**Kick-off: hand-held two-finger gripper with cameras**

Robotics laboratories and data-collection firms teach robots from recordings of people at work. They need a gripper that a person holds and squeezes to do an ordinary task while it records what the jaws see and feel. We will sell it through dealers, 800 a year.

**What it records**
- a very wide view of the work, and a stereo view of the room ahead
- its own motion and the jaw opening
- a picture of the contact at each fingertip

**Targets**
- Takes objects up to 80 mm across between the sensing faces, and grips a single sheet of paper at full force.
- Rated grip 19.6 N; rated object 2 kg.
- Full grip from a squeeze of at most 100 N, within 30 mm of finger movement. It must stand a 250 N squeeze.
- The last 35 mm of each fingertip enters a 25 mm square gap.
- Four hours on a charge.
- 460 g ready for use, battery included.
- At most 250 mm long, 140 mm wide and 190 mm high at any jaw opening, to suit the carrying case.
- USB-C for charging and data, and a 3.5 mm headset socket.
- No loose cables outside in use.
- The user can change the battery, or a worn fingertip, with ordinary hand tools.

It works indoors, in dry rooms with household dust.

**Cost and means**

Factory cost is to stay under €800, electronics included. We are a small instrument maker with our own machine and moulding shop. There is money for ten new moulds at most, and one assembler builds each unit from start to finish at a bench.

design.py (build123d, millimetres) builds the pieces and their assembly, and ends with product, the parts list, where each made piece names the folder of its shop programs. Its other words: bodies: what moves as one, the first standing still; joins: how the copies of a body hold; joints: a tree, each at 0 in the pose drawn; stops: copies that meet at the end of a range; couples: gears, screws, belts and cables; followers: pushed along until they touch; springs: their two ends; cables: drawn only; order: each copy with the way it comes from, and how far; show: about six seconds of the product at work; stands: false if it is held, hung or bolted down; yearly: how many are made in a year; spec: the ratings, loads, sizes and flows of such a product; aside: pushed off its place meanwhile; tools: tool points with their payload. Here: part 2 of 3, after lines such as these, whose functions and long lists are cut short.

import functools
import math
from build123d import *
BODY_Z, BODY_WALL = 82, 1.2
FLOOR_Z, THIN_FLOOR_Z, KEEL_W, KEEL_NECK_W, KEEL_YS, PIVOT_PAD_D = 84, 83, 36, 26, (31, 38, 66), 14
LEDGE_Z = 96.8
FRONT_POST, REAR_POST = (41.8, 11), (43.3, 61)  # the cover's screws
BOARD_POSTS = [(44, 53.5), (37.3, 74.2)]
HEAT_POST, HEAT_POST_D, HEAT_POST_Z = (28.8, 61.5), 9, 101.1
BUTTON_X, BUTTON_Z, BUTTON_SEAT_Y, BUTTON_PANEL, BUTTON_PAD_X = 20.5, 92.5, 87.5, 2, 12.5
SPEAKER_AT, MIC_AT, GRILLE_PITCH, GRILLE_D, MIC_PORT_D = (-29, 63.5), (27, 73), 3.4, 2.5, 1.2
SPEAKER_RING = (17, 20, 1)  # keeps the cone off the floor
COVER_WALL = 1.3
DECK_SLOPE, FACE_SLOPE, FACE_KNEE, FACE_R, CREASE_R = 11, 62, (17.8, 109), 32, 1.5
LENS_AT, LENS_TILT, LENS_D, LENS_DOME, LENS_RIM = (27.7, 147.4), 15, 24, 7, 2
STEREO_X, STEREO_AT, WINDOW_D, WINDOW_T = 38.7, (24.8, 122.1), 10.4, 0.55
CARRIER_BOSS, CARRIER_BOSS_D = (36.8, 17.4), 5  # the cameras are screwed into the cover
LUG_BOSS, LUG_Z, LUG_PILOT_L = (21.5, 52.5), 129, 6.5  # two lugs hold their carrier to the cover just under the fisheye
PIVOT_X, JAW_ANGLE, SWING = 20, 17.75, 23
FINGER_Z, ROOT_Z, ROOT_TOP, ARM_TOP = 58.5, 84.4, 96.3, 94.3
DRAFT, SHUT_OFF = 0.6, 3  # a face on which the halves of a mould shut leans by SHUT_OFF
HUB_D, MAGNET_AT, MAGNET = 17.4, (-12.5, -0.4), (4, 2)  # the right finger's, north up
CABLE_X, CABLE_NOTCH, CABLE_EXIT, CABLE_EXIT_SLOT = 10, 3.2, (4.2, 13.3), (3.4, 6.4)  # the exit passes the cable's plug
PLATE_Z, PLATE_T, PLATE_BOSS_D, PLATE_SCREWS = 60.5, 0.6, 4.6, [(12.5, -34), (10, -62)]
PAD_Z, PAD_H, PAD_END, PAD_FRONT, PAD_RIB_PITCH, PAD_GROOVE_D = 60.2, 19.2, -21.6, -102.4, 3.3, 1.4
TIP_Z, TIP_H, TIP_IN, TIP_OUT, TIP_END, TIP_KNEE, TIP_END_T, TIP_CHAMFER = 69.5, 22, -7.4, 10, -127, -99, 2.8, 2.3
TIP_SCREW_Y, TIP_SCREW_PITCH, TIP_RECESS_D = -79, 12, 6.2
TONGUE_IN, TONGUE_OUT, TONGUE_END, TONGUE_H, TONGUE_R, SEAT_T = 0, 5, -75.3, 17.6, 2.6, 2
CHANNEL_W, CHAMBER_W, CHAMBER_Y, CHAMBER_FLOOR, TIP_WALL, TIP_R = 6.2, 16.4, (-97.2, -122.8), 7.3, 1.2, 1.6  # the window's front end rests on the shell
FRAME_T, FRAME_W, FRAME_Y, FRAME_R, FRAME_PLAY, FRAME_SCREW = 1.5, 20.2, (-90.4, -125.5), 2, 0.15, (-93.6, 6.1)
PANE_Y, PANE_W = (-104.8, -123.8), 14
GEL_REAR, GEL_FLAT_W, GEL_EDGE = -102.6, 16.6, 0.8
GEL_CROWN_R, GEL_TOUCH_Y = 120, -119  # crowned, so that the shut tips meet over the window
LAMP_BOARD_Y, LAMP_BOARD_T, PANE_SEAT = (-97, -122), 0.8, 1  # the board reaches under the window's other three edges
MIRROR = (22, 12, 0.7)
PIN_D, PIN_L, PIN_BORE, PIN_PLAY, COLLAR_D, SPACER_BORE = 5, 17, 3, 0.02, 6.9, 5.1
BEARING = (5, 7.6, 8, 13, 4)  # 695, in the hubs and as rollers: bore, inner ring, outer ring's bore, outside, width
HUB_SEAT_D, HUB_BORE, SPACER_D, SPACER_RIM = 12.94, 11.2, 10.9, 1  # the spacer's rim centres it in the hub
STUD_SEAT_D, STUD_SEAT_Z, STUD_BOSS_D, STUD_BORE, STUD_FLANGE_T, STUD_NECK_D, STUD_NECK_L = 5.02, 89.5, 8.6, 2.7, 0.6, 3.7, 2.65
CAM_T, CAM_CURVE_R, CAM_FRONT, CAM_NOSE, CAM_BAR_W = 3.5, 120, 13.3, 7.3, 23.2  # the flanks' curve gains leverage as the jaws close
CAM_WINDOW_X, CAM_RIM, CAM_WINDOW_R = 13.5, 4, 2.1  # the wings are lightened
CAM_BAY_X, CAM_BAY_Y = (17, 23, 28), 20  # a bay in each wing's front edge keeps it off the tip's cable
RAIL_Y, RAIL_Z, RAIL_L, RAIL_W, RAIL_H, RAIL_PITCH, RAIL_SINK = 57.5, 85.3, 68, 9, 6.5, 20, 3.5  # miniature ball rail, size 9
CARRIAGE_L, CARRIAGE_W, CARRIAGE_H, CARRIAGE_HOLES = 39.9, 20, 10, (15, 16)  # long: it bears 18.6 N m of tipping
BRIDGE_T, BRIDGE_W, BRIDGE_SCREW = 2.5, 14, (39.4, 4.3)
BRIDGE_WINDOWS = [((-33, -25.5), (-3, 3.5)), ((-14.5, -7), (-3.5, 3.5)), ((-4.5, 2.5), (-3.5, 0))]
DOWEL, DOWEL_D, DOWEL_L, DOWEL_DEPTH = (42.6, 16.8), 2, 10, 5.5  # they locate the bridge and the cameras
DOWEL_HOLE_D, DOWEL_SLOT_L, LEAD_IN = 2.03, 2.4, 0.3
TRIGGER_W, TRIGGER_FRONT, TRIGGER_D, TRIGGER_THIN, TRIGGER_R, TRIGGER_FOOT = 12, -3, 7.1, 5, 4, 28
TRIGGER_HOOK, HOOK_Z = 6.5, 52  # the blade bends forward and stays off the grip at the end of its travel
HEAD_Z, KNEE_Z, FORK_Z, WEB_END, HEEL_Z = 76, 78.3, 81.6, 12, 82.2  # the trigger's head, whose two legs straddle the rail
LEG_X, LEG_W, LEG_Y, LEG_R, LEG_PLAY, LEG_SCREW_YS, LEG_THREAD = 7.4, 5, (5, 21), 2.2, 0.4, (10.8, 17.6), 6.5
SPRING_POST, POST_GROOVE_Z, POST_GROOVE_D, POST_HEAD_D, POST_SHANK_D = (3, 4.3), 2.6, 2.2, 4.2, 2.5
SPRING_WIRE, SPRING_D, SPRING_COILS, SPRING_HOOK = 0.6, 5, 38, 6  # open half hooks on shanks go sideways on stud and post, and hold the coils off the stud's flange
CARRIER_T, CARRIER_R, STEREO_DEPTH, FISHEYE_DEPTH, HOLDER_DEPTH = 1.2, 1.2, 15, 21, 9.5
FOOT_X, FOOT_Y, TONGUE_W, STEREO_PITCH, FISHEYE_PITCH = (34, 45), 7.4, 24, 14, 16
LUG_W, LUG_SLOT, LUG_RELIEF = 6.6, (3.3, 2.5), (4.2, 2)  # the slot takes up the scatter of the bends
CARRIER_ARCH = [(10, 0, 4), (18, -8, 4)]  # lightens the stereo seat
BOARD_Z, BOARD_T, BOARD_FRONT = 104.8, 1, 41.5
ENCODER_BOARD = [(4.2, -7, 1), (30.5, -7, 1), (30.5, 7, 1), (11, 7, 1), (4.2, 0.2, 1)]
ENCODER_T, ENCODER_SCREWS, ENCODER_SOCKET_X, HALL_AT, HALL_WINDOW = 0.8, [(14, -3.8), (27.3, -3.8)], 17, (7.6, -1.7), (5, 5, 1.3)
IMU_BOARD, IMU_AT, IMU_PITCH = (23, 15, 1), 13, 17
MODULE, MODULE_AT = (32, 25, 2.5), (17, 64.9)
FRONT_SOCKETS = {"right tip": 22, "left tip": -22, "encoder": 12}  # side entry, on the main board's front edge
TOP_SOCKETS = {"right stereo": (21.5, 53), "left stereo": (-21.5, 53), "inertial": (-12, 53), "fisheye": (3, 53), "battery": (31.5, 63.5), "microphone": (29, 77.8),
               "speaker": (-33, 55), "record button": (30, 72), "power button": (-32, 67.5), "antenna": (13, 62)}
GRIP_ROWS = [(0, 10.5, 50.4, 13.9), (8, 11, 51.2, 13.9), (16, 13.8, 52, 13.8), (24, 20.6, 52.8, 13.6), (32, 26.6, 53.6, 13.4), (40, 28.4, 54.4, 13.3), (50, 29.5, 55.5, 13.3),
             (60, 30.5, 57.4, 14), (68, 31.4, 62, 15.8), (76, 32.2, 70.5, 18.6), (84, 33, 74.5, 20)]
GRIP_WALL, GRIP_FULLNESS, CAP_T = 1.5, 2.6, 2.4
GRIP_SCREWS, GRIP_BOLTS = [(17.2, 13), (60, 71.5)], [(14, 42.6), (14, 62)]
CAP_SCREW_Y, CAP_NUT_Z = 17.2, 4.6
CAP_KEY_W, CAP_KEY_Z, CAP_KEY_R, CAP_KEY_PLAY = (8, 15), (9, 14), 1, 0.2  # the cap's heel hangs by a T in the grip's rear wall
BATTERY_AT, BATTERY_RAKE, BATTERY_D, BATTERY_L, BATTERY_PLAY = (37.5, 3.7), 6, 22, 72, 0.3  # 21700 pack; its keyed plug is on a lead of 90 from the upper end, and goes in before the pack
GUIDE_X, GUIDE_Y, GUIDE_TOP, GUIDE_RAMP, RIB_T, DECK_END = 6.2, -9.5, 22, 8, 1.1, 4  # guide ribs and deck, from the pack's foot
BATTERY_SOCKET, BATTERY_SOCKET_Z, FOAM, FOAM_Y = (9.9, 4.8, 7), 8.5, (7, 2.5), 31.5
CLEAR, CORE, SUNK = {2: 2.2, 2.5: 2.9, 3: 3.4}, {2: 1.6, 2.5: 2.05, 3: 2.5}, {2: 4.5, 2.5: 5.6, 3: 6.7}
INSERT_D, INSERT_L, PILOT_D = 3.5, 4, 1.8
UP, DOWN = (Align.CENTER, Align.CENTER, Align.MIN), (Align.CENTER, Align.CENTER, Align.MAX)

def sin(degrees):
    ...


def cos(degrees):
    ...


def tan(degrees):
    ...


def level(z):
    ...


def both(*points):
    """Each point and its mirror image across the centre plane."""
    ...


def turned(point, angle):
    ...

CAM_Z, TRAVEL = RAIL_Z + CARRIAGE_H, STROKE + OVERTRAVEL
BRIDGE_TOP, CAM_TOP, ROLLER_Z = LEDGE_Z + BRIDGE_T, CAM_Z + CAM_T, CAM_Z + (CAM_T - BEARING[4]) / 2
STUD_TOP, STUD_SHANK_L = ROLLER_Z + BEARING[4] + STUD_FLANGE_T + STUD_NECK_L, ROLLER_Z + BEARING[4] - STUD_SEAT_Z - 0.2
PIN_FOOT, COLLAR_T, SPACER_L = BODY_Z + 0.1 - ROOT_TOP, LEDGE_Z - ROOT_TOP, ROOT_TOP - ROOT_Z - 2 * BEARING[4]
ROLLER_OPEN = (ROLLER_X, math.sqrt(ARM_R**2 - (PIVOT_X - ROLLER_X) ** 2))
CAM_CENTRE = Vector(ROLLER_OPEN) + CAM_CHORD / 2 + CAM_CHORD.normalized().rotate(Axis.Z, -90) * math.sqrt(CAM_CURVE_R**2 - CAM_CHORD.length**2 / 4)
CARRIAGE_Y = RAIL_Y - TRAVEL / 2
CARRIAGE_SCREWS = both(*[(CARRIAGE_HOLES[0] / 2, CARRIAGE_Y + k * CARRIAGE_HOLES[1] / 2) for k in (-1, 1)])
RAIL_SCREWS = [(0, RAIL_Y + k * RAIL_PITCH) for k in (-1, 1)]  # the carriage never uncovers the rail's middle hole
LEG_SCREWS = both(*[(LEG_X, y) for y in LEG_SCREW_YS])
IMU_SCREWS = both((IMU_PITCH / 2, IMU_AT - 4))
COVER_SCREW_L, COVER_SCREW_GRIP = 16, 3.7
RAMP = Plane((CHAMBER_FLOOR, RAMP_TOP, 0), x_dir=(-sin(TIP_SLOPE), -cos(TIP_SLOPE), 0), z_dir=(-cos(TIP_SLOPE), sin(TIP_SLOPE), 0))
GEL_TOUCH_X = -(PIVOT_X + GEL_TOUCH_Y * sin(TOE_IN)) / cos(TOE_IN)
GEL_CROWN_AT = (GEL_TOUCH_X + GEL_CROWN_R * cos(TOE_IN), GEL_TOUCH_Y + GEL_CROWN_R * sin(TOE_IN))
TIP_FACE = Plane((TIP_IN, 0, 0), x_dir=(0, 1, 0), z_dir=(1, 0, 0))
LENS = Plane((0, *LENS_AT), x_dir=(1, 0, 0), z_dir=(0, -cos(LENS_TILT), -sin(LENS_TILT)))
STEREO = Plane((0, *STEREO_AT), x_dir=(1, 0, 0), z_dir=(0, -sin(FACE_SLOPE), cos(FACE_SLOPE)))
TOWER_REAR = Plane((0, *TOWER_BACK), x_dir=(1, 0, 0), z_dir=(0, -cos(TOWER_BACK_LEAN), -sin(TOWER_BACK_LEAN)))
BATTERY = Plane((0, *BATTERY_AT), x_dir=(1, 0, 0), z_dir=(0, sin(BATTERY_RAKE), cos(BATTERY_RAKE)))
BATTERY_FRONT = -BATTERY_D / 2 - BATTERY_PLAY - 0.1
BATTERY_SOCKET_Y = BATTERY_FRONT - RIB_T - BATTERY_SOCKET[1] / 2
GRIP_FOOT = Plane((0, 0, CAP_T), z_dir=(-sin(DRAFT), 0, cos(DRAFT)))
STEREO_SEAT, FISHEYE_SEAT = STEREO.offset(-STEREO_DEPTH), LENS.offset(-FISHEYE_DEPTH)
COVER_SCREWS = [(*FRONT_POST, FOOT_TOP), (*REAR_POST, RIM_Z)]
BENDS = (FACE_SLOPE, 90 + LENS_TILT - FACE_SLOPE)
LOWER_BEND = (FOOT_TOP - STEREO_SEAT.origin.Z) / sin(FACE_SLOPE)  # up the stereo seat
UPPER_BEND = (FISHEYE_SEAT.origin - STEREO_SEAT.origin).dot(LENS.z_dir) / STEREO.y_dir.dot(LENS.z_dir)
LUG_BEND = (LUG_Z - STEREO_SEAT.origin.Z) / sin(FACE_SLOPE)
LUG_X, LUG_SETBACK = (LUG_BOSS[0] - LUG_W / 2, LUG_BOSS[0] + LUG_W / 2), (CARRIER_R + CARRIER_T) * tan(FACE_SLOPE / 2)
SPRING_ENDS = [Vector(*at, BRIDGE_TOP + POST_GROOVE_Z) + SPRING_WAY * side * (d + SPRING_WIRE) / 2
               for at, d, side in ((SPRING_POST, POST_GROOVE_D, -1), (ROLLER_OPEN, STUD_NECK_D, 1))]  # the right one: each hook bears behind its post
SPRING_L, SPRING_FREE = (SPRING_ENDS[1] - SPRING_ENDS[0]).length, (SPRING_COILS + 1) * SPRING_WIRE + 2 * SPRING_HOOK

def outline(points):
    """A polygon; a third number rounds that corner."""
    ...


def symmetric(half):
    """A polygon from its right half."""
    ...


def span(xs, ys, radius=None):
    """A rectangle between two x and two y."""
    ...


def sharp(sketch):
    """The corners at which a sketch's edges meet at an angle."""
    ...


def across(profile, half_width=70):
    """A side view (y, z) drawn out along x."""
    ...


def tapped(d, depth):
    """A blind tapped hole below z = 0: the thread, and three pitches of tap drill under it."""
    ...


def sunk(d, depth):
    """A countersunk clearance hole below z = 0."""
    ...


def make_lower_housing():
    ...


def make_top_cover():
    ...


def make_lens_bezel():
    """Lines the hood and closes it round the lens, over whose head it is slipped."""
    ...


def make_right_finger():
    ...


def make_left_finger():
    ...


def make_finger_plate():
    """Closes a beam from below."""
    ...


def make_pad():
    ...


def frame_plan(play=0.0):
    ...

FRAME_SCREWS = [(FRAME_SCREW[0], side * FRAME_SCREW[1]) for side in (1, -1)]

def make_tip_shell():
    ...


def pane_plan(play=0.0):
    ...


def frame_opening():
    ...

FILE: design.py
def make_tip_frame():
    """Its outer face lies on z = 0."""
    with BuildPart() as frame:
        extrude(frame_plan(FRAME_PLAY), amount=FRAME_T)
        extrude(frame_opening(), amount=FRAME_T, mode=Mode.SUBTRACT)
        with Locations(*[Location(at, (180, 0, 0)) for at in FRAME_SCREWS]):
            add(sunk(2, 2), mode=Mode.SUBTRACT)
    return frame.part


def make_tip_window():
    with BuildPart() as window:
        extrude(pane_plan(0.1), amount=FRAME_T)
    return window.part


def make_gel_skin():
    """Clear gel under speckles, a white and a black coat. All of its base, on z = 0, is bonded to window and frame."""
    front, half = FRAME_Y[1] + FRAME_PLAY, FRAME_W / 2 - FRAME_PLAY
    with BuildPart() as gel:
        base = span((front, GEL_REAR), (-half, half), FRAME_R - FRAME_PLAY)
        flat = span((front + 0.8, GEL_REAR - 0.3), (-GEL_FLAT_W / 2, GEL_FLAT_W / 2), 1)
        extrude(base, amount=-GEL_EDGE)
        loft([level(-GEL_EDGE) * base, level(-3 * GEL_EDGE) * flat], ruled=True)
        with Locations(Location((GEL_CROWN_AT[1], 0, GEL_CROWN_AT[0] - TIP_IN), (90, 0, 0))):
            Cylinder(GEL_CROWN_R, 2 * FRAME_W, mode=Mode.INTERSECT)
    return gel.part


def make_lamp_board():
    """A fork on which the window's rim is seated."""
    (rear, front), outer, inner = LAMP_BOARD_Y, FRAME_W / 2 - 0.2, PANE_W / 2 - PANE_SEAT
    side = [(rear, outer, 1.5), (front, outer, 1.5), (front, inner, 0.5), (PANE_Y[0] - PANE_SEAT, inner, 1)]
    with BuildPart() as board:
        extrude(outline([*side, *[(y, -z, r) for y, z, r in side[::-1]]]), amount=LAMP_BOARD_T)
    return board.part


# ---------------------------------------------------------------- pivots, cam and trigger

def make_pivot_pin():
    r = (PIN_D - PIN_PLAY) / 2
    with BuildPart() as pin:
        with Locations((0, 0, PIN_FOOT)):
            Cylinder(r, PIN_L, align=UP)
        chamfer(pin.edges().filter_by(GeomType.CIRCLE), 0.3)
        Cylinder(COLLAR_D / 2, COLLAR_T, align=UP)
        Hole(PIN_BORE / 2)
    return pin.part


def make_bearing_spacer():
    """Its ends bear on the inner rings only."""
    with BuildPart() as spacer:
        Cylinder(COLLAR_D / 2, SPACER_L, align=UP)
        with Locations((0, 0, SPACER_L / 2)):
            Cylinder(SPACER_D / 2, SPACER_RIM)
        Hole(SPACER_BORE / 2)
    return spacer.part


def bridge_plan():
    half = BRIDGE_W / 2
    return symmetric([(30, -half, 6), (41.5, 1, 1.5), (45.6, 9.5, 6), (46.2, 19.9, 2), (39.6, 19.9, 2), (38.4, 11.5, 3), (33.9, half, 3)])


def bridge_windows():
    """The Hall sensor looks through the first at the magnet; the others save weight."""
    with BuildSketch() as windows:
        with Locations(HALL_AT):
            RectangleRounded(*HALL_WINDOW)
        add([span(xs, ys, 1.5) for xs, ys in BRIDGE_WINDOWS])
    return windows.sketch


def dowel_holes(grow=0.0):
    """A round hole on the right and a slot on the left, which takes up the scatter of the dowels' distance."""
    hole, slot = both(DOWEL)
    with BuildSketch() as holes:
        with Locations(hole):
            Circle(DOWEL_HOLE_D / 2 + grow)
        with Locations(slot):
            SlotOverall(DOWEL_SLOT_L + 2 * grow, DOWEL_HOLE_D + 2 * grow)
    return holes.sketch


def dowel_seats(depth):
    """Those holes above z = 0, each with its lead-in."""
    with BuildPart() as seats:
        extrude(dowel_holes(), amount=depth)
        extrude(dowel_holes(LEAD_IN), amount=LEAD_IN, taper=45)
    return seats.part


def make_pivot_bridge():
    with BuildPart() as bridge:
        with BuildSketch():
            add(bridge_plan())
            add(bridge_windows(), mode=Mode.SUBTRACT)
        extrude(amount=BRIDGE_T)
        with Locations(*both((PIVOT_X, 0))):
            Hole(PIN_D / 2)
            Cone(PIN_D / 2 + LEAD_IN, PIN_D / 2, LEAD_IN, align=UP, mode=Mode.SUBTRACT)
        with Locations(*both(FRONT_POST, BRIDGE_SCREW)):
            Hole(CLEAR[2.5] / 2)
        add(dowel_seats(BRIDGE_T), mode=Mode.SUBTRACT)
        with Locations(*ENCODER_SCREWS):
            Hole(1)
        with Locations(*both(SPRING_POST)):
            Hole(POST_SHANK_D / 2)
    return bridge.part


def cam_plan():
    """A wedge with two convex flanks, on a bar that reaches from the trigger to the carriage's last screws."""
    tail = CARRIAGE_Y + CARRIAGE_HOLES[1] / 2 + 4.2
    with BuildSketch() as plan:
        add(span((0, CAM_CURVE_R), (CAM_FRONT, tail)))
        add(outline([(CAM_BAR_W / 2, CAM_FRONT), (CAM_BAY_X[0], CAM_BAY_Y), (CAM_BAY_X[1], CAM_BAY_Y), (CAM_BAY_X[2], CAM_FRONT)]), mode=Mode.SUBTRACT)
        with Locations(CAM_CENTRE):
            Circle(CAM_CURVE_R - BEARING[3] / 2, mode=Mode.INTERSECT)
        mirror(about=Plane.YZ)
        fillet(plan.vertices().group_by(Axis.Y)[0].filter_by(lambda v: abs(v.X) > CAM_BAY_X[2] + 1), 0.8)
        add(span((-CAM_BAR_W / 2, CAM_BAR_W / 2), (CAM_NOSE, tail), 2.5))
        fillet(sharp(plan), 3.1)
    return plan.sketch


def cam_windows():
    with BuildSketch() as windows:
        add(span((CAM_WINDOW_X, CAM_CURVE_R), (CAM_BAY_Y + CAM_RIM, CARRIAGE_Y)))
        with Locations(CAM_CENTRE):
            Circle(CAM_CURVE_R - BEARING[3] / 2 - CAM_RIM, mode=Mode.INTERSECT)
        fillet(windows.vertices(), CAM_WINDOW_R)
        mirror(about=Plane.YZ)
    return windows.sketch


def make_cam_plate():
    with BuildPart() as plate:
        extrude(cam_plan(), amount=CAM_T)
        extrude(cam_windows(), amount=CAM_T, mode=Mode.SUBTRACT)
        with Locations(level(CAM_T)), Locations(*CARRIAGE_SCREWS):
            add(sunk(3, CAM_T), mode=Mode.SUBTRACT)
        with Locations(level(CAM_T)), Locations(*LEG_SCREWS):
            add(sunk(2.5, CAM_T), mode=Mode.SUBTRACT)
    return plate.part


def make_roller_stud():
    """A sleeve that a screw draws into the arm: its flange clamps the roller's inner ring, and its neck takes the spring's hook."""
    with BuildPart() as stud:
        Cylinder((BEARING[0] - PIN_PLAY) / 2, STUD_SHANK_L, align=DOWN)
        chamfer(stud.edges().sort_by(Axis.Z)[0], 0.3)
        Cylinder(COLLAR_D / 2, STUD_FLANGE_T, align=UP)
        Cylinder(STUD_NECK_D / 2, STUD_FLANGE_T + STUD_NECK_L, align=UP)
        Hole(STUD_BORE / 2)
    return stud.part


POST_PROFILE = [(d / 2, z) for d, z in (
    (0, -2.3), (2, -2.3), (POST_SHANK_D - 0.04, -2), (POST_SHANK_D - 0.04, 0), (POST_HEAD_D, 0), (POST_HEAD_D, POST_GROOVE_Z - 0.5), (POST_GROOVE_D, POST_GROOVE_Z - 0.5),
    (POST_GROOVE_D, POST_GROOVE_Z + 0.5), (POST_HEAD_D, POST_GROOVE_Z + 0.5), (POST_HEAD_D, POST_GROOVE_Z + 1.1), (0, POST_GROOVE_Z + 1.1))]


def make_spring_post():
    with BuildPart() as pin:
        revolve(Plane.XZ * outline(POST_PROFILE), axis=Axis.Z)
    return pin.part


def make_return_spring():
    with BuildPart() as spring:
        Cylinder(SPRING_D / 2, SPRING_L, align=UP)
        Hole(SPRING_D / 2 - SPRING_WIRE)
    return spring.part


def trigger_plan():
    """Side view (y, z): blade with its hook, knee and legs."""
    front, hook = TRIGGER_FRONT, TRIGGER_FRONT - TRIGGER_HOOK
    return outline([(hook, TRIGGER_FOOT), (hook + TRIGGER_THIN, TRIGGER_FOOT, 1), (front + TRIGGER_THIN, HOOK_Z, 25), (front + TRIGGER_D, KNEE_Z, 2.1), (WEB_END, KNEE_Z), (WEB_END, HEEL_Z, 2.1),
                    (LEG_Y[1], HEEL_Z), (LEG_Y[1], CAM_Z), (LEG_Y[0], CAM_Z), (LEG_Y[0], FLOOR_Z, 2.1), (front, FLOOR_Z), (front, HOOK_Z, 25)])


def trigger_face():
    """The side view with a brow, along which the rounding of the blade runs out under the head."""
    z = HEAD_Z - TRIGGER_R - 0.3
    with BuildSketch() as face:
        add([trigger_plan(), span((TRIGGER_FRONT - 6, TRIGGER_FRONT), (z, FLOOR_Z))])
        fillet(face.vertices().sort_by_distance((TRIGGER_FRONT, z, 0))[0], 2.1)
    return face.sketch


def trigger_front(edges):
    """Those of them that are rounded for the hand."""
    return [e for e in edges if e.bounding_box().max.Y < TRIGGER_FRONT + 0.01 and TRIGGER_FOOT + 1 < e.center().Z < HEAD_Z]


def trigger_legs():
    """Seen from above."""
    with BuildSketch() as legs:
        add(span((LEG_X - LEG_W / 2, LEG_X + LEG_W / 2), (TRIGGER_FRONT, LEG_Y[1]), LEG_R))
        mirror(about=Plane.YZ)
    return legs.sketch


def make_trigger():
    with BuildPart() as trigger:
        add(across(trigger_face(), TRIGGER_W / 2))
        fillet(trigger_front(trigger.edges().filter_by(Plane.YZ)), TRIGGER_R)
        add(across(trigger_plan()), mode=Mode.INTERSECT)
        add(across(trigger_plan(), LEG_X + LEG_W / 2).split(level(HEAD_Z)))
        with BuildSketch(level(FORK_Z)):
            Rectangle(60, 60)
            add(trigger_legs(), mode=Mode.SUBTRACT)
        extrude(amount=CAM_Z - FORK_Z, mode=Mode.SUBTRACT)
        with Locations(level(CAM_Z)), Locations(*LEG_SCREWS):
            add(tapped(2.5, LEG_THREAD), mode=Mode.SUBTRACT)
    return trigger.part


# ---------------------------------------------------------------- camera carrier and boards

def carrier_flanges():
    """The faces between the bends: a foot, the stereo seat, the fisheye seat and a lug, each in its own plane."""
    low, high = (CARRIER_R * tan(a / 2) for a in BENDS)
    heel = (STEREO_SEAT.origin + STEREO.y_dir * LOWER_BEND).Y - low
    knee = FISHEYE_SEAT.to_local_coords(STEREO_SEAT.origin + STEREO.y_dir * UPPER_BEND).Y + high
    root, shoulder = (STEREO_SEAT.origin + STEREO.y_dir * LUG_BEND).Y + LUG_SETBACK, LUG_BEND - LUG_SETBACK
    (inner, outer), half, ear = FOOT_X, TONGUE_W / 2, STEREO_PITCH / 2 + 3.3
    with BuildSketch() as foot:
        add(outline([(inner, FOOT_Y, 2), (outer, FOOT_Y, 2), (outer, heel), (inner, heel)]))
        for at, d in ((FRONT_POST, CLEAR[2.5]), (CARRIER_BOSS, 2.5)):
            with Locations(at):
                Circle(d / 2, mode=Mode.SUBTRACT)
    with BuildSketch() as bar:
        flank, notch = LUG_X[0] - LUG_RELIEF[0], (shoulder - LUG_RELIEF[1], LUG_RELIEF[0] / 2 - 0.1)
        add(symmetric([*CARRIER_ARCH, (inner, -8, 2), (inner, LOWER_BEND + low), (outer, LOWER_BEND + low), (outer, -ear), (STEREO_X + 4.7, -2), (STEREO_X + 4.7, ear, 2), (inner, ear, 2),
                       (inner, 2, 2), (LUG_X[1], 2, 4), (LUG_X[1], shoulder), (LUG_X[0], shoulder), (LUG_X[0], *notch), (flank, *notch), (flank, LUG_BEND, 4), (half, UPPER_BEND - high)]))
        with Locations(*IMU_SCREWS, *both(*[(STEREO_X, k * STEREO_PITCH / 2) for k in (1, -1)])):
            Circle(CLEAR[2] / 2, mode=Mode.SUBTRACT)
    with BuildSketch() as head:
        add(symmetric([(half, knee), (half, FISHEYE_PITCH / 2 + 3.3, 3)]))
        with GridLocations(FISHEYE_PITCH, FISHEYE_PITCH, 2, 2):
            Circle(CLEAR[2] / 2, mode=Mode.SUBTRACT)
        with Locations((0, -1)):
            RectangleRounded(10, 7, 2, mode=Mode.SUBTRACT)
    with BuildSketch() as lug:
        end = LUG_BOSS[1] + LUG_W / 2
        add(outline([(LUG_X[0], root), (LUG_X[1], root), (LUG_X[1], end, 2), (LUG_X[0], end, 2)]))
        with Locations(LUG_BOSS):
            SlotOverall(*LUG_SLOT, rotation=90, mode=Mode.SUBTRACT)
    return foot.sketch, bar.sketch, head.sketch, lug.sketch


def make_camera_carrier():
    foot, bar, head, lug = carrier_flanges()
    low, high = (CARRIER_R * tan(a / 2) for a in BENDS)
    with BuildPart() as carrier:
        extrude(STEREO_SEAT * bar, amount=-CARRIER_T)
        extrude(FISHEYE_SEAT * head, amount=-CARRIER_T)
        extrude(level(BRIDGE_TOP) * foot, amount=CARRIER_T)
        extrude(level(LUG_Z) * lug, amount=-CARRIER_T)
        for xs, at, centre, angle in ((FOOT_X, LOWER_BEND + low, CARRIER_R, -BENDS[0]), ((-TONGUE_W / 2, TONGUE_W / 2), UPPER_BEND - high, CARRIER_R, BENDS[1]),
                                      (LUG_X, LUG_BEND - LUG_SETBACK, -CARRIER_R - CARRIER_T, -FACE_SLOPE)):
            edge = Plane(STEREO_SEAT.origin + STEREO.y_dir * at, x_dir=(1, 0, 0), z_dir=-STEREO.y_dir)
            revolve(edge * span(xs, (-CARRIER_T, 0)), axis=Axis(edge.origin + STEREO.z_dir * centre, (math.copysign(1, angle), 0, 0)), revolution_arc=abs(angle))
        split(bisect_by=Plane.YZ)
        mirror(about=Plane.YZ)
        with Locations(level(BRIDGE_TOP)):
            add(dowel_seats(CARRIER_T), mode=Mode.SUBTRACT)
    return carrier.part


def main_board_plan():
    return symmetric([(47.4, BOARD_FRONT - 0.5, 1.5), (47.4, 56.6, 2), (38.7, 56.6, 2), (40.6, 75.6, 4), (33, 81.8, 8), (24, 86.8, 10), (12, 91.4, 10)])


def make_main_board():
    with BuildPart() as board:
        extrude(main_board_plan(), amount=BOARD_T)
        with Locations(*both(*BOARD_POSTS)):
            Hole(CLEAR[2] / 2)
    return board.part


def make_encoder_board():
    with BuildPart() as board:
        extrude(outline(ENCODER_BOARD), amount=ENCODER_T)
        with Locations(*ENCODER_SCREWS):
            Hole(CLEAR[2] / 2)
    return board.part


def make_inertial_board():
    with BuildPart() as board:
        with BuildSketch(), Locations((0, IMU_AT)):
            RectangleRounded(*IMU_BOARD[:2], 1)
        extrude(amount=IMU_BOARD[2])
        with Locations(*IMU_SCREWS):
            Hole(CLEAR[2] / 2)
    return board.part


# ---------------------------------------------------------------- grip

def grip_edge(z, front, rear, half, start=0.0):
    """Half a section of the grip, leaning in from the centre plane by its draft."""
    points, lean = [], tan(2)
    for angle in range(0, 181, 15):
        reach = (abs(cos(angle)) ** GRIP_FULLNESS + abs(sin(angle)) ** GRIP_FULLNESS) ** (-1 / GRIP_FULLNESS)
        x = (half - start) * reach * sin(angle) * (0 < angle < 180)
        points.append((start + x, (front + rear) / 2 + ((rear - front) / 2 - lean * x) * reach * cos(angle), z))
    step = half * math.pi / 12
    return Edge.make_spline(points, [(step, -lean * step, 0), (-step, -lean * step, 0)], parameters=list(range(13)), scale=False)


@functools.cache
def grip_body(inset):
    """The right half; with an inset, its hollow, which reaches past the centre plane."""
    sections = []
    for k, (z, front, rear, half) in enumerate(GRIP_ROWS):
        below, above = GRIP_ROWS[max(k - 1, 0)], GRIP_ROWS[min(k + 1, len(GRIP_ROWS) - 1)]
        thick = [inset * math.hypot(1, (above[i] - below[i]) / (above[0] - below[0])) for i in (1, 2, 3)]
        edge = grip_edge(z, front + thick[0], rear - thick[1], half - thick[2], -0.3 if inset else 0)
        sections.append(Wire([edge, Edge.make_line(edge @ 1, edge @ 0)]))
    return Solid.make_loft(sections)


def cap_key(play=0.0):
    """The right half of the T, stem and head, reaching through the grip's rear wall."""
    heel, (neck, top) = GRIP_ROWS[0][2], CAP_KEY_Z
    with BuildPart() as key:
        for width, foot in zip(CAP_KEY_W, (0, neck)):
            extrude(Plane.YZ.offset(-1) * span((heel - 8, heel + 4), (foot - play, top + play)), amount=width / 2 + play + 1, taper=SHUT_OFF)
        fillet([e for e in key.edges() if e.bounding_box().size.Y > GRIP_WALL and e.center().X > 0 and e.center().Z > CAP_T], CAP_KEY_R)
    return key.part


def grip_gates():
    """Notches for the trigger's head, above the deck, and for the cap's key."""
    head = LEG_X + LEG_W / 2 + LEG_PLAY
    with BuildPart() as gates:
        extrude(Plane.YZ.offset(-1) * span((25, 42), (KNEE_Z - 0.9, BODY_Z + 3)), amount=head + 1, taper=SHUT_OFF)
        add(cap_key(CAP_KEY_PLAY))
    return gates.part


def grip_screw_holes(side):
    """Recesses for the heads in the right half, pilot holes in the left."""
    with BuildPart() as holes:
        with Locations(*[Location((0, y, z), (0, 90, 0)) for y, z in GRIP_SCREWS]):
            if side > 0:
                Cylinder(1.25, 2, align=UP)
                with Locations((0, 0, 2)):
                    Cone(2.3, 2.55, 20, align=UP)
            else:
                Cone(PILOT_D / 2, PILOT_D / 2 - 0.1, 8.5, align=UP)
    return holes.part


def nut_boss():
    """Fills the toe of the grip; the opening for the battery begins at its rear face."""
    with BuildPart() as boss:
        extrude(Plane.YZ * span((8, CAP_SCREW_Y + 8), (0, CAP_NUT_Z + 4)), amount=21, taper=-DRAFT)
        split(bisect_by=Plane((0, CAP_SCREW_Y + 4, 0), z_dir=(sin(SHUT_OFF), -cos(SHUT_OFF), 0)))
    return boss.part

def grip_half(side):
    """Built as the right half."""
    raked = Location(BATTERY_AT, -BATTERY_RAKE)
    with BuildPart() as fittings:
        with BuildSketch(Plane.YZ):
            with Locations(*GRIP_SCREWS):
                Circle(3.4 if side > 0 else 2.6)
            with Locations(raked):
                add(span((BATTERY_FRONT - RIB_T, BATTERY_FRONT), (BATTERY_SOCKET_Z, BATTERY_SOCKET_Z + BATTERY_SOCKET[2])))
                add(span((-15, DECK_END), (BATTERY_L + 0.15, BATTERY_L + 0.15 + RIB_T)))
        extrude(amount=21, taper=-DRAFT)
        extrude(Plane.YZ.offset(GUIDE_X) * (raked * span((GUIDE_Y - RIB_T / 2, GUIDE_Y + RIB_T / 2), (-1, GUIDE_TOP))), amount=10, taper=-DRAFT)
        add(nut_boss())
        for x, y in GRIP_BOLTS:
            extrude(Plane.YZ.offset(x - 3.3) * span((y - 3.2, y + 3.2), (BODY_Z - INSERT_L - 2.2, BODY_Z + 1)), amount=11, taper=-1)
        with Locations(BATTERY):  # the pack's way, and a ramp that leads into it
            bore = BATTERY_D / 2 + BATTERY_PLAY
            Cylinder(bore, BATTERY_L, align=UP, mode=Mode.SUBTRACT)
            with Locations((0, 0, GUIDE_RAMP)):
                Cone(bore + (GUIDE_RAMP + 3) * tan(20), bore, GUIDE_RAMP + 3, align=DOWN, mode=Mode.SUBTRACT)
        add(grip_body(GRIP_WALL / 2), mode=Mode.INTERSECT)
    with BuildPart() as half:
        add(grip_body(0))
        add(grip_body(GRIP_WALL), mode=Mode.SUBTRACT)
        add(fittings.part)
        split(bisect_by=level(BODY_Z), keep=Keep.BOTTOM)
        split(bisect_by=GRIP_FOOT)
        add([grip_gates(), grip_screw_holes(side)], mode=Mode.SUBTRACT)
        for width, depth in ((2.85, 3.3), (1.8, 7.5)):  # the cap nut's pocket, and coring behind it
            extrude(Plane.YZ * span((CAP_SCREW_Y - width, CAP_SCREW_Y + width), (CAP_NUT_Z - 0.05, CAP_NUT_Z + 2.6)), amount=depth, taper=DRAFT, mode=Mode.SUBTRACT)
        with Locations((0, CAP_SCREW_Y, 0)):
            Cylinder(CLEAR[3] / 2, CAP_NUT_Z + 4.4, align=UP, mode=Mode.SUBTRACT)
        with Locations(level(BODY_Z)), Locations(*GRIP_BOLTS):
            Cylinder(INSERT_D / 2, INSERT_L + 0.9, align=DOWN, mode=Mode.SUBTRACT)
    return half.part


def make_right_grip():
    return grip_half(1)


def make_left_grip():
    with BuildPart() as half:
        add(grip_half(-1))
        mirror(about=Plane.YZ, mode=Mode.REPLACE)
    return half.part


def make_battery_cap():
    """It slides on from behind, until its key lies in the grip's wall."""
    with BuildPart() as key:
        add(cap_key())
        add(grip_body(GRIP_WALL - CAP_T), mode=Mode.INTERSECT)
        add(grip_body(GRIP_WALL), mode=Mode.SUBTRACT)
        split(bisect_by=level(CAP_T / 2))
        split(bisect_by=Plane.YZ)
        mirror(about=Plane.YZ)
    with BuildPart() as cap:
        _, front, rear, half = GRIP_ROWS[0]
        sections = []
        for z, inset in ((0, 0.9), (0.9, 0.13), (CAP_T, 0.1)):
            edge = grip_edge(z, front + 0.2 + inset, rear - inset, half - inset)
            sections.append(Face(Wire([edge, edge.mirror(Plane.YZ)])))
        loft(sections, ruled=True)
        add(key.part)
        with Locations(Location((0, CAP_SCREW_Y, 0), (180, 0, 0))):
            add(sunk(3, CAP_T), mode=Mode.SUBTRACT)
    return cap.part


# ---------------------------------------------------------------- bought parts

def ring(bore, outside, width):
    with BuildPart() as part:
        Cylinder(outside / 2, width, align=UP)
        Hole(bore / 2)
    return part.part


def block(length, width, height):
    with BuildPart() as part:
        Box(length, width, height, align=UP)
    return part.part


def screw(head, d, length):
    """ISO 4762 cap, ISO 7380 button, ISO 10642 countersunk, ISO 7045 pan, or wafer head."""
    across_head, height, key = {("cap", 2.5): (4.5, 2.5, 2), ("cap", 3): (5.5, 3, 2.5), ("button", 2.5): (4.7, 1.4, 1.5),
                                ("sunk", 2): (SUNK[2], 0, 1.3), ("sunk", 2.5): (SUNK[2.5], 0, 1.5), ("sunk", 3): (SUNK[3], 0, 2),
                                ("pan", 2): (4, 1.6, 0), ("pan", 2.2): (4.2, 1.8, 0), ("wafer", 2.2): (4.5, 1, 0)}[head, d]
    with BuildPart() as part:
        Cylinder(d / 2, length, align=DOWN)
        chamfer(part.edges().sort_by(Axis.Z)[0], d / 10)
        if head == "sunk":
            Cone(d / 2, across_head / 2, (across_head - d) / 2, align=DOWN)
        else:
            Cylinder(across_head / 2, height, align=UP)
            fillet(part.edges().sort_by(Axis.Z)[-1], height * {"cap": 0.1, "button": 0.8, "pan": 0.55, "wafer": 0.3}[head])
        with BuildSketch(level(height)):
            if key:
                RegularPolygon(key / 2, 6, major_radius=False)
            else:
                Rectangle(2, 0.5)
                Rectangle(0.5, 2)
        extrude(amount=-0.4 * d, mode=Mode.SUBTRACT)
    return part.part


def hexagon_nut(d):
    """ISO 4032."""
    flats, height = {2: (4, 1.6), 3: (5.5, 2.4)}[d]
    with BuildPart() as nut:
        with BuildSketch():
            RegularPolygon(flats / 2, 6, major_radius=False)
            Circle(d / 2, mode=Mode.SUBTRACT)
        extrude(amount=height)
    return nut.part


def make_insert():
    with BuildPart() as insert:
        Cylinder(INSERT_D / 2, INSERT_L, align=DOWN)
        Hole(1.25)
    return insert.part


def rail_section(play=0.0):
    w, waist, h = RAIL_W / 2 + play, 3.7 + play, RAIL_H
    return Plane.XZ * symmetric([(w, 0), (w, 0.45 * h), (waist, 0.58 * h), (waist, 0.68 * h), (w, 0.8 * h), (w, h + play)])


def make_rail():
    with BuildPart() as rail:
        extrude(rail_section(), amount=RAIL_L / 2, both=True)
        with Locations((0, 0, RAIL_H)), GridLocations(1, RAIL_PITCH, 1, 3):
            CounterBoreHole(1.75, 3, RAIL_SINK)
    return rail.part


def make_carriage():
    with BuildPart() as carriage:
        with Locations((0, 0, 2)):
            Box(CARRIAGE_W, CARRIAGE_L - 10, CARRIAGE_H - 2, align=UP)
            Box(CARRIAGE_W - 0.6, CARRIAGE_L, CARRIAGE_H - 2.4, align=UP)
        extrude(rail_section(0.15), amount=CARRIAGE_L, both=True, mode=Mode.SUBTRACT)
        with Locations((0, 0, CARRIAGE_H)), GridLocations(*CARRIAGE_HOLES, 2, 2):
            Cylinder(1.5, 3, align=DOWN, mode=Mode.SUBTRACT)
    return carriage.part


def make_fisheye_lens():
    r = LENS_D / 2
    with BuildPart() as lens:
        with BuildSketch(Plane.XZ):
            with BuildLine():
                Polyline((r - 0.5, 0), (r, 0), (r, -LENS_RIM), (7.5, -LENS_RIM), (7.5, -HOLDER_DEPTH), (6, -HOLDER_DEPTH), (6, -HOLDER_DEPTH - 6), (0, -HOLDER_DEPTH - 6), (0, LENS_DOME))
                TangentArc((0, LENS_DOME), (r - 0.5, 0), tangent=(1, 0))
            make_face()
        revolve(axis=Axis.Z)
    return lens.part


def make_fisheye_camera():
    """Sensor board on four tapped posts, with an M12 x 0.5 lens holder."""
    top = FISHEYE_DEPTH - HOLDER_DEPTH
    with BuildPart() as camera:
        with GridLocations(FISHEYE_PITCH, FISHEYE_PITCH, 2, 2):
            Cylinder(1.8, 3, align=UP)
        with Locations((0, 0, 3)):
            Box(20.5, 20.5, 1.2, align=UP)
            Cylinder(7, top - 3, align=UP)
        with Locations((0, -1, 3)):
            Box(8, 4, 2.5, align=DOWN)
        with Locations((0, 0, top)):
            Cylinder(6, 7, align=DOWN, mode=Mode.SUBTRACT)
        with GridLocations(FISHEYE_PITCH, FISHEYE_PITCH, 2, 2):
            Cylinder(1, 3.6, align=UP, mode=Mode.SUBTRACT)
    return camera.part


def make_stereo_camera():
    with BuildPart() as camera:
        with BuildSketch():
            RectangleRounded(9, STEREO_PITCH + 4.5, 2)
        extrude(amount=4)
        Cylinder(4.2, 8.5, align=UP)
        Cylinder(3.4, STEREO_DEPTH - COVER_WALL - 0.6, align=UP)
        with GridLocations(1, STEREO_PITCH, 1, 2):
            Cylinder(1, 3.6, align=UP, mode=Mode.SUBTRACT)
    return camera.part


def make_stereo_window():
    with BuildPart() as window:
        Cylinder(WINDOW_D / 2, WINDOW_T, align=UP)
        chamfer(window.edges().sort_by(Axis.Z)[-1], 0.25)
    return window.part


def make_tip_camera():
    """The socket for its cable is on its back."""
    with BuildPart() as camera:
        Box(6, 6, 4, align=UP)
        Cylinder(2.4, 7, align=UP)
        Box(3, 6, 4.3, align=DOWN)
        with Locations((0.2, 0, -1)):
            Box(1.8, 5, 4, align=DOWN, mode=Mode.SUBTRACT)
    return camera.part


def make_speaker():
    """Its rim lies on z = 0."""
    with BuildPart() as speaker:
        revolve(Plane.XZ * outline([(0, 0.6), (7, 0.6), (8.4, 0), (10, 0), (10, 1), (7.5, 2.5), (5, 2.5), (5, 4), (0, 4)]), axis=Axis.Z)
    return speaker.part


def make_microphone():
    with BuildPart() as capsule:
        Cylinder(2, 1.5, align=UP)
    return capsule.part


def make_button_body():
    with BuildPart() as body:
        Cylinder(7, 1.5, align=UP)
        chamfer(body.edges().sort_by(Axis.Z)[-1], 0.8)
        Cylinder(6, 12, align=DOWN)
        Cylinder(5, 18, align=DOWN)
        with Locations(*both((2.5, 0, -18))):
            Box(0.5, 2.2, 5, align=DOWN)
        with Locations((0, 0, -2.6)):
            Cylinder(4.6, 9, align=UP, mode=Mode.SUBTRACT)
    return body.part


def make_button():
    with BuildPart() as button:
        with Locations((0, 0, -1)):
            Cylinder(4.5, 2.8, align=UP)
        fillet(button.edges().sort_by(Axis.Z)[-1], 0.25)
    return button.part


def make_button_nut():
    with BuildPart() as nut:
        with BuildSketch(level(-BUTTON_PANEL)):
            RegularPolygon(7, 6, major_radius=False, rotation=30)
            Circle(6, mode=Mode.SUBTRACT)
        extrude(amount=-3)
    return nut.part


def make_battery():
    with BuildPart() as cell:
        Cylinder(BATTERY_D / 2, BATTERY_L, align=UP)
        fillet(cell.edges().filter_by(GeomType.CIRCLE), 0.8)
    return cell.part


def make_battery_socket():
    """For a JST PH plug of three pins: plus, thermistor and minus."""
    with BuildPart() as socket:
        Box(*BATTERY_SOCKET, align=UP)
        Box(7.9, 3.6, 5, align=UP, mode=Mode.SUBTRACT)
    return socket.part


def disc(d, height, edge):
    with BuildPart() as part:
        Cylinder(d / 2, height, align=UP)
        chamfer(part.edges().filter_by(GeomType.CIRCLE), edge)
    return part.part


if __name__ == "__main__":
    def at(x, y, z=0.0, flip=False):
        return Location((x, y, z), (180 * flip, 0, 0))

    right, left = (Location((side * PIVOT_X, 0, 0), (0, 0, side * JAW_ANGLE)) for side in (1, -1))
    over = Location((0, 0, 0), (0, 180, 0))

    def on_fingers(z):
        """One piece serves both fingers: the left one is turned over."""
        return [right * Pos(0, 0, z), left * Pos(0, 0, z) * over]

    tips = on_fingers(TIP_Z)
    faces = [tip * TIP_FACE.location for tip in tips]
    pivots, rollers, stereo_xs = both((PIVOT_X, 0)), both(ROLLER_OPEN), both((STEREO_X, 0))
    buttons = [Location((x, BUTTON_SEAT_Y, z), (-90, 0, 0)) for x, z in both((BUTTON_X, BUTTON_Z))]
    hub_bearings = [at(x, y, z) for x, y in pivots for z in (ROOT_Z, ROOT_TOP - BEARING[4])]
    camera_screws = [STEREO_SEAT.location * at(x, k * STEREO_PITCH / 2, -CARRIER_T, True) for x, _ in stereo_xs for k in (1, -1)]
    camera_screws += [FISHEYE_SEAT.location * at(x, y, -CARRIER_T, True) for x, y in both(*[(FISHEYE_PITCH / 2, k * FISHEYE_PITCH / 2) for k in (1, -1)])]
    camera_screws += [STEREO_SEAT.location * at(x, y, IMU_BOARD[2]) for x, y in IMU_SCREWS]
    inserts = [at(x, y, z, True) for x, y, z in both(*COVER_SCREWS)] + [at(x, y, BODY_Z) for x, y in both(*GRIP_BOLTS)] + [at(x, y, STUD_SEAT_Z) for x, y in rollers]
    springs = [Plane(a, z_dir=Vector(b) - Vector(a)).location for a, b in zip(*[both(end) for end in SPRING_ENDS])]
    antenna = TOWER_REAR.offset(COVER_WALL).location * Pos(0, -19)

    def copies(piece, places):
        return [place * piece for place in places]

    assembly = Compound(children=[
        Location() * make_lower_housing(),  # Lower housing-1
        Location() * make_top_cover(),  # Top cover-1
        Location() * make_lens_bezel(),  # Lens bezel-1
        LENS.location * make_fisheye_lens(),  # Fisheye lens-1
        FISHEYE_SEAT.location * make_fisheye_camera(),  # Fisheye camera-1
        *copies(make_stereo_camera(), [STEREO_SEAT.location * at(*p) for p in stereo_xs]),  # Stereo camera
        *copies(make_stereo_window(), [STEREO.location * at(*p, -WINDOW_T - 0.1) for p in stereo_xs]),  # Stereo window
        Location() * make_camera_carrier(),  # Camera carrier-1
        STEREO_SEAT.location * make_inertial_board(),  # Inertial board-1
        at(0, 0, BOARD_Z) * make_main_board(),  # Main board-1
        at(*MODULE_AT, BOARD_Z - MODULE[2]) * block(*MODULE),  # Compute module-1
        at(*HEAT_POST, HEAT_POST_Z) * block(HEAT_POST_D, HEAT_POST_D, BOARD_Z - MODULE[2] - HEAT_POST_Z),  # Thermal pad-1
        at(0, 0, BRIDGE_TOP) * make_encoder_board(),  # Encoder board-1
        antenna * block(20, 12, 0.4),  # Antenna-1
        at(*SPEAKER_AT, THIN_FLOOR_Z) * ring(*SPEAKER_RING),  # Speaker ring-1
        at(*SPEAKER_AT, THIN_FLOOR_Z + SPEAKER_RING[2]) * make_speaker(),  # Speaker-1
        at(*MIC_AT, THIN_FLOOR_Z) * make_microphone(),  # Microphone-1
        *copies(make_button_body(), buttons),  # Button body
        *copies(make_button(), buttons),  # Button
        *copies(make_button_nut(), buttons),  # Button nut
        right * make_right_finger(),  # Right finger-1
        left * make_left_finger(),  # Left finger-1
        *copies(make_finger_plate(), [place * Pos(0, 0, -PLATE_T / 2) for place in on_fingers(PLATE_Z - PLATE_T / 2)]),  # Finger plate
        *copies(make_pad(), on_fingers(PAD_Z + PAD_H / 2)),  # Pad
        *copies(make_tip_shell(), tips),  # Tip shell
        *copies(make_tip_frame(), faces),  # Tip frame
        *copies(make_tip_window(), faces),  # Tip window
        *copies(make_gel_skin(), faces),  # Gel skin
        *copies(make_lamp_board(), [face * at(0, 0, FRAME_T) for face in faces]),  # Lamp board
        *copies(make_tip_camera(), [tip * Location((CHAMBER_FLOOR - 3, FRAME_Y[0] - 1, 0), (90, 0, 0)) for tip in tips]),  # Tip camera
        *copies(block(*MIRROR), [tip * RAMP.location * Pos(MIRROR[0] / 2 + 0.2, 0) for tip in tips]),  # Tip mirror
        right * at(*MAGNET_AT, ROOT_TOP + 0.2 - MAGNET[1]) * disc(*MAGNET, 0.15),  # Magnet-1
        *copies(ring(BEARING[0], BEARING[1], BEARING[4]), hub_bearings),  # Hub bearing inner ring
        *copies(ring(*BEARING[2:]), hub_bearings),  # Hub bearing outer ring
        *copies(make_bearing_spacer(), [at(*p, ROOT_Z + BEARING[4]) for p in pivots]),  # Bearing spacer
        *copies(make_pivot_pin(), [at(*p, ROOT_TOP) for p in pivots]),  # Pivot pin
        at(0, 0, LEDGE_Z) * make_pivot_bridge(),  # Pivot bridge-1
        *copies(ring(BEARING[0], BEARING[1], BEARING[4]), [at(*p, ROLLER_Z) for p in rollers]),  # Roller inner ring
        *copies(ring(*BEARING[2:]), [at(*p, ROLLER_Z) for p in rollers]),  # Roller outer ring
        *copies(make_roller_stud(), [at(*p, ROLLER_Z + BEARING[4]) for p in rollers]),  # Roller stud
        at(0, 0, CAM_Z) * make_cam_plate(),  # Cam plate-1
        at(0, RAIL_Y, RAIL_Z) * make_rail(),  # Rail-1
        at(0, CARRIAGE_Y, RAIL_Z) * make_carriage(),  # Carriage-1
        Location() * make_trigger(),  # Trigger-1
        *copies(make_spring_post(), [at(*p, BRIDGE_TOP) for p in both(SPRING_POST)]),  # Spring post
        *copies(make_return_spring(), springs),  # Return spring
        Location() * make_right_grip(),  # Right grip-1
        Location() * make_left_grip(),  # Left grip-1
        Location() * make_battery_cap(),  # Battery cap-1
        BATTERY.location * make_battery(),  # Battery-1
        BATTERY.location * at(0, BATTERY_SOCKET_Y, BATTERY_SOCKET_Z) * make_battery_socket(),  # Battery socket-1
        at(0, FOAM_Y, CAP_T) * disc(*FOAM, 0.1),  # Battery foam-1
        *copies(disc(DOWEL_D, DOWEL_L, 0.2), [at(*p, LEDGE_Z - DOWEL_DEPTH) for p in both(DOWEL)]),  # Dowel
        *copies(make_insert(), inserts),  # Insert
        *copies(screw("cap", 2.5, COVER_SCREW_L), [at(x, y, z + COVER_SCREW_GRIP - COVER_SCREW_L, True) for x, y, z in both(*COVER_SCREWS)]),  # Cover screw
        *copies(screw("button", 2.5, 8), [at(*p, BRIDGE_TOP) for p in both(BRIDGE_SCREW)]),  # Bridge screw
        *copies(screw("button", 2.5, 16), [at(*p, STUD_TOP) for p in rollers]),  # Stud screw
        *copies(screw("pan", 2.2, 6.5), [at(*p, True) for p in both((*CARRIER_BOSS, BRIDGE_TOP), (*LUG_BOSS, LUG_Z - CARRIER_T))]),  # Carrier screw
        *copies(screw("cap", 3, 6), [at(*p, RAIL_Z + RAIL_H - RAIL_SINK) for p in RAIL_SCREWS]),  # Rail screw
        *copies(screw("sunk", 3, 6), [at(*p, CAM_TOP) for p in CARRIAGE_SCREWS]),  # Carriage screw
        *copies(screw("sunk", 2.5, 8), [at(*p, CAM_TOP) for p in LEG_SCREWS]),  # Trigger screw
        *copies(screw("sunk", 2.5, 6), [at(*p, FLOOR_Z) for p in both(*GRIP_BOLTS)]),  # Grip bolt
        *copies(screw("pan", 2.2, 9.5), [Location((2, y, z), (0, 90, 0)) for y, z in GRIP_SCREWS]),  # Grip screw
        at(0, CAP_SCREW_Y, 0, True) * screw("sunk", 3, 8),  # Cap screw-1
        at(0, CAP_SCREW_Y, CAP_NUT_Z) * hexagon_nut(3),  # Cap nut-1
        *copies(screw("cap", 3, 6), [tip * Location((TONGUE_OUT + SEAT_T, TIP_SCREW_Y, k * TIP_SCREW_PITCH / 2), (0, 90, 0)) for tip in tips for k in (1, -1)]),  # Tip screw
        *copies(screw("sunk", 2, 5), [face * at(*p, 0, True) for face in faces for p in FRAME_SCREWS]),  # Frame screw
        *copies(screw("wafer", 2.2, 6.5), [place * at(side * x, y, PLATE_Z - PLATE_T, True) for place, side in ((right, 1), (left, -1)) for x, y in PLATE_SCREWS]),  # Plate screw
        *copies(screw("pan", 2, 6), [at(*p, BOARD_Z + BOARD_T) for p in both(*BOARD_POSTS)]),  # Main board screw
        *copies(screw("pan", 2, 3), [at(*p, BRIDGE_TOP + ENCODER_T) for p in ENCODER_SCREWS]),  # Small board screw
        *copies(screw("pan", 2, 4), camera_screws),  # Camera screw
        *copies(hexagon_nut(2), [STEREO_SEAT.location * at(*p, -CARRIER_T, True) for p in IMU_SCREWS]),  # Inertial board nut
    ])


def numbered(name, *numbers):
    return [f"{name}-{n}" for n in numbers]


def made(name, material, finish):
    return {name: {"folder": name.lower().replace(" ", "_"), "material": material, "finish": finish}}


def unit(name, finish, grams, *threads, **more):
    return {"bought": name, "finish": finish, "grams": grams, **({"threads": list(threads)} if threads else {}), **more}


def thread(d, pitch, x, y, start, end, male=False):
    return {"male": male, "d": d, "pitch": pitch, "from": [x, y, start], "to": [x, y, end]}


def finger_copies(n):
    """All that swings with finger n: 1 is the right one."""
    single = ("Finger plate", "Pad", "Tip shell", "Tip frame", "Tip window", "Gel skin", "Lamp board", "Tip camera", "Tip mirror", "Roller stud", "Roller inner ring", "Stud screw")
    double = ("Hub bearing outer ring", "Tip screw", "Frame screw", "Plate screw")
    return [FINGERS[n], f"Insert-{8 + n}", *[f"{name}-{n}" for name in single], *[copy for name in double for copy in numbered(name, 2 * n - 1, 2 * n)]]


def finger_joins(n):
    pairs = [("Tip window", "Tip frame"), ("Lamp board", "Tip frame"), ("Tip camera", "Tip shell"), ("Tip mirror", "Tip shell")]
    return [*[[f"{a}-{n}", f"{b}-{n}", "glue"] for a, b in pairs], [f"Pad-{n}", FINGERS[n], "glue"], *[[f"Gel skin-{n}", f"{base}-{n}", "overmould"] for base in ("Tip window", "Tip frame")],
            *[[copy, FINGERS[n], "press"] for copy in (f"Insert-{8 + n}", *numbered("Hub bearing outer ring", 2 * n - 1, 2 * n))]]


def on_finger(n, x, y, z):
    """A point of the right-hand form, on the open finger n."""
    x, y = turned((x, y), JAW_ANGLE)
    return [(PIVOT_X + x) * SIDES[n], y, z]


def finger_way(n, x, y, z):
    x, y = turned((x, y), JAW_ANGLE)
    return [x * SIDES[n], y, z]


def put(copies, way, travel):
    return {"put": [copies] if isinstance(copies, str) else copies, "from": list(way), "travel": travel}


def finger_steps(n):
    """The tip, then the finger that carries it."""
    inward, outward, two = finger_way(n, -1, 0, 0), finger_way(n, 1, 0, 0), (2 * n - 1, 2 * n)
    lower, upper = ([f"Hub bearing {part} ring-{k}" for part in ("inner", "outer")] for k in two)
    skin = [{"put": [f"Tip frame-{n}"]}, put(f"Tip window-{n}", outward, 10), put(f"Gel skin-{n}", inward, 10), put(f"Lamp board-{n}", outward, 10)]
    tip = [{"put": [f"Tip shell-{n}"]}, put([f"Tip mirror-{n}", f"Tip camera-{n}"], inward, 25), put(f"@skin {n}", inward, 15), put(numbered("Frame screw", *two), inward, 15)]
    whole = [{"put": [FINGERS[n]]}, put(lower, BELOW, 35), put(f"Bearing spacer-{n}", ABOVE, 12), put(upper, ABOVE, 10), put(f"Insert-{8 + n}", ABOVE, 12), *[put("Magnet-1", ABOVE, 5)] * (n == 1),
             put(f"@tip {n}", finger_way(n, 0, -1, 0), 25), put(numbered("Tip screw", *two), outward, 25), put(f"Finger plate-{n}", BELOW, 10),
             put(numbered("Plate screw", *two), BELOW, 15), put(f"Pad-{n}", ABOVE, 25)]
    return [{"group": f"skin {n}", "steps": skin}, {"group": f"tip {n}", "steps": tip}, {"group": f"finger {n}", "steps": whole}]


def cable(d, finish, *stations):
    """Each station is a point and the cable's heading there, with its body if that isn't the frame."""
    return {"d": d, "finish": f"{finish} plastic", "through": [[body[0] if body else "frame", list(point), list(Vector(*way).normalized())] for point, way, *body in stations]}


def front_socket(name):
    return (FRONT_SOCKETS[name], BOARD_FRONT, BOARD_Z + BOARD_T + 1.2), REAR


def top_socket(name, height=4.3):
    return (*TOP_SOCKETS[name], BOARD_Z + BOARD_T + height), BELOW


def on_seat(seat, point, way):
    return seat.from_local_coords(point), seat.from_local_coords(way) - seat.origin


def tip_cables(n):
    """From the camera's socket, in a loop inside the beam that lets the tip be drawn off and unplugged, past the hub, up near the pivot and over the springs; and the lamps' lead."""
    name, side, (x, y) = ("right", "left")[n - 1], SIDES[n], (CABLE_EXIT[0], CABLE_EXIT[1] - 2)
    way = [((CHAMBER_FLOOR - 2.8, FRAME_Y[0], TIP_Z), REAR), ((3.5, -72, TIP_Z), REAR), ((3.5, -48, 64), REAR), ((10, -41.5, 63.5), RIGHT), ((16.5, -48, 64), FRONT), ((10.5, -54, 65.5), LEFT),
           ((4.5, -48, 67), REAR), ((7.8, -35, 67.5), (0.2, 1, 0.1)), ((CABLE_X, -15.5, 85.2), (0, 1, 1)), ((CABLE_X, -4, 89), REAR), ((9.2, 5.5, 86.6), (-0.4, 1, -0.05)),
           ((x, y, ARM_TOP - 0.5), ABOVE), ((x, y, CAM_TOP), ABOVE)]
    lamp = [((TIP_IN + FRAME_T + LAMP_BOARD_T, LAMP_BOARD_Y[0] - 1.7, TIP_Z), (1, 0.5, 0)), ((1.3, FRAME_Y[0] - 3, TIP_Z), (1, 0.5, 0))]
    inside, lead = ([(on_finger(n, *point), finger_way(n, *heading), f"{name} finger") for point, heading in stations] for stations in (way, lamp))
    return [cable(1.6, "black", *inside, ((side * 23.5, 21, 107.4), REAR), ((side * 22.5, 34, 105.9), REAR), front_socket(f"{name} tip")), cable(0.6, "red", *lead)]


def service_loop(name, x, y, z, radius, side, height=4.3):
    """A turn of slack about that point, so that the cover can be lifted clear before the plug is pulled."""
    turn = [((x + side * radius, y, z), REAR), ((x, y + radius, z - 1.5), (-side, 0, -0.1)), ((x - side * radius, y, z - 3), FRONT)]
    return [*turn, top_socket(name, height)]


def up_the_side(name, x, y, height=4.3):
    """Between the main board's edge and the wall, then over into a socket."""
    socket, _ = top_socket(name, height)
    half = (Vector(socket[0], socket[1]) - Vector(x, y)) / 2
    return [((x, y, BOARD_Z - 2), ABOVE), ((x, y, socket[2]), ABOVE), ((x + half.X, y + half.Y, socket[2] + min(half.length, 4.5)), tuple(half)), (socket, BELOW)]


FINGERS, SIDES = {1: "Right finger-1", 2: "Left finger-1"}, {1: 1, 2: -1}
ABOVE, BELOW, FRONT, REAR, RIGHT, LEFT = (0, 0, 1), (0, 0, -1), (0, -1, 0), (0, 1, 0), (1, 0, 0), (-1, 0, 0)
BLUE_GREY, GREY = "#4d566b plastic", "#77777a aluminium"
BUTTON_NAME, RAIL_NAME = "panel push button 12 mm, momentary, flush, 2 A", "profile rail and carriage miniature 9, long, 68 long, 2.55 kN"
GEL_MIDDLE = (GEL_TOUCH_X - 0.3, sum(PANE_Y) / 2, TIP_Z)
GRIP_NEWTONS, HAND_NEWTONS = 19.6, 250  # the rated grip takes 85 N at the trigger when open and 62 N when shut

product = {
    "name": "Hand-held two-finger data gripper with touch-sensing tips and cameras",
    "yearly": 800,
    "pieces": {
        **made("Lower housing", "aluminium 6061-T6", GREY),
        **made("Top cover", "PC-ABS", BLUE_GREY),
        **made("Lens bezel", "PC-ABS", "black plastic"),
        **made("Camera carrier", "aluminium 5052-H32", "black aluminium"),
        **made("Right finger", "PA6-GF30", BLUE_GREY),
        **made("Left finger", "PA6-GF30", BLUE_GREY),
        **made("Finger plate", "aluminium 5052-H32", "#4d566b aluminium"),
        **made("Pad", "TPU", "#e0603a plastic"),
        **made("Tip shell", "aluminium 6061-T6", "aluminium"),
        **made("Tip frame", "aluminium 5052-H32", "black aluminium"),
        **made("Tip window", "acrylic", "clear"),
        **made("Gel skin", "silicone", "black rubber"),
        **made("Pivot bridge", "aluminium 5052-H32", "aluminium"),
        **made("Pivot pin", "stainless steel 303", "stainless steel"),
        **made("Bearing spacer", "stainless steel 303", "stainless steel"),
        **made("Cam plate", "aluminium 7075-T6", "#55534c aluminium"),
        **made("Roller stud", "stainless steel 303", "stainless steel"),
        **made("Spring post", "stainless steel 303", "stainless steel"),
        **made("Return spring", "stainless steel 304", "stainless steel"),
        **made("Trigger", "aluminium 6061-T6", GREY),
        **made("Right grip", "PC-ABS", "#77777a plastic"),
        **made("Left grip", "PC-ABS", "#77777a plastic"),
        **made("Battery cap", "PA6-GF30", "#77777a plastic"),
        **made("Main board", "FR4", "green plastic"),
        **made("Encoder board", "FR4", "green plastic"),
        **made("Inertial board", "FR4", "black plastic"),
        **made("Lamp board", "FR4", "black plastic"),
        "Fisheye lens": unit("fisheye lens unit, 190 degrees, focal length 1.6 mm, M12 x 0.5", "#141416 plastic", 9, thread(12, 0.5, 0, 0, -HOLDER_DEPTH, -HOLDER_DEPTH - 6, True)),
        "Fisheye camera": unit("USB camera module 1920 x 1080, 60 frames/s, 5 V 0.8 W, M12 holder", "black plastic", 4,
                               thread(12, 0.5, 0, 0, FISHEYE_DEPTH - HOLDER_DEPTH, FISHEYE_DEPTH - HOLDER_DEPTH - 7),
                               *[thread(2, 0.4, x, y, 0, 3.6) for x, y in both(*[(FISHEYE_PITCH / 2, k * FISHEYE_PITCH / 2) for k in (1, -1)])]),
        "Stereo camera": unit("USB global-shutter camera module 640 x 400, 50 frames/s, with trigger input, 5 V 0.3 W", "black plastic", 2, *[thread(2, 0.4, 0, k * STEREO_PITCH / 2, 0, 3.6) for k in (1, -1)]),
        "Stereo window": unit("coated dark glass window 10.4 x 0.55", "#141416 plastic", 0.15, material="glass"),
        "Tip camera": unit("USB camera module 6 x 6, 640 x 480 MJPEG, 80 degrees, 5 V 0.3 W", "black plastic", 0.5),
        "Tip mirror": unit("front-surface mirror 22 x 12 x 0.7", "chrome", 0.45, material="glass"),
        "Compute module": unit("solder-down compute module 32 x 25 with video encoder, memory, audio codec, USB 3.2 and Wi-Fi 6, 5 V 1.7 W", "steel", 3.5),
        "Thermal pad": unit("self-adhesive thermal pad 9 x 9, 3 W/mK", "grey rubber", 0.3, material="silicone"),
        "Antenna": unit("self-adhesive Wi-Fi 6 film antenna 20 x 12", "black plastic", 0.3),
        "Speaker": unit("speaker 20 x 4, 8 ohm 0.5 W", "steel", 2.5),
        "Speaker ring": unit("double-sided foam tape ring 20 x 17 x 1", "black rubber", 0.02, material="foam"),
        "Microphone": unit("electret microphone 4 x 1.5", "aluminium", 0.1),
        "Button body": unit(BUTTON_NAME, "stainless steel", 5, thread(12, 0.75, 0, 0, 0, -12, True)),
        "Button": unit(BUTTON_NAME, "stainless steel", 0.8),
        "Button nut": unit("panel nut M12 x 0.75", "stainless steel", 1.1, thread(12, 0.75, 0, 0, -BUTTON_PANEL, -BUTTON_PANEL - 3)),
        "Magnet": {"bought": "MAGNET 4x2"},
        "Hub bearing inner ring": {"bought": "BEARING 695"},
        "Hub bearing outer ring": {"bought": "BEARING 695"},
        "Roller inner ring": {"bought": "BEARING 695"},
        "Roller outer ring": {"bought": "BEARING 695"},
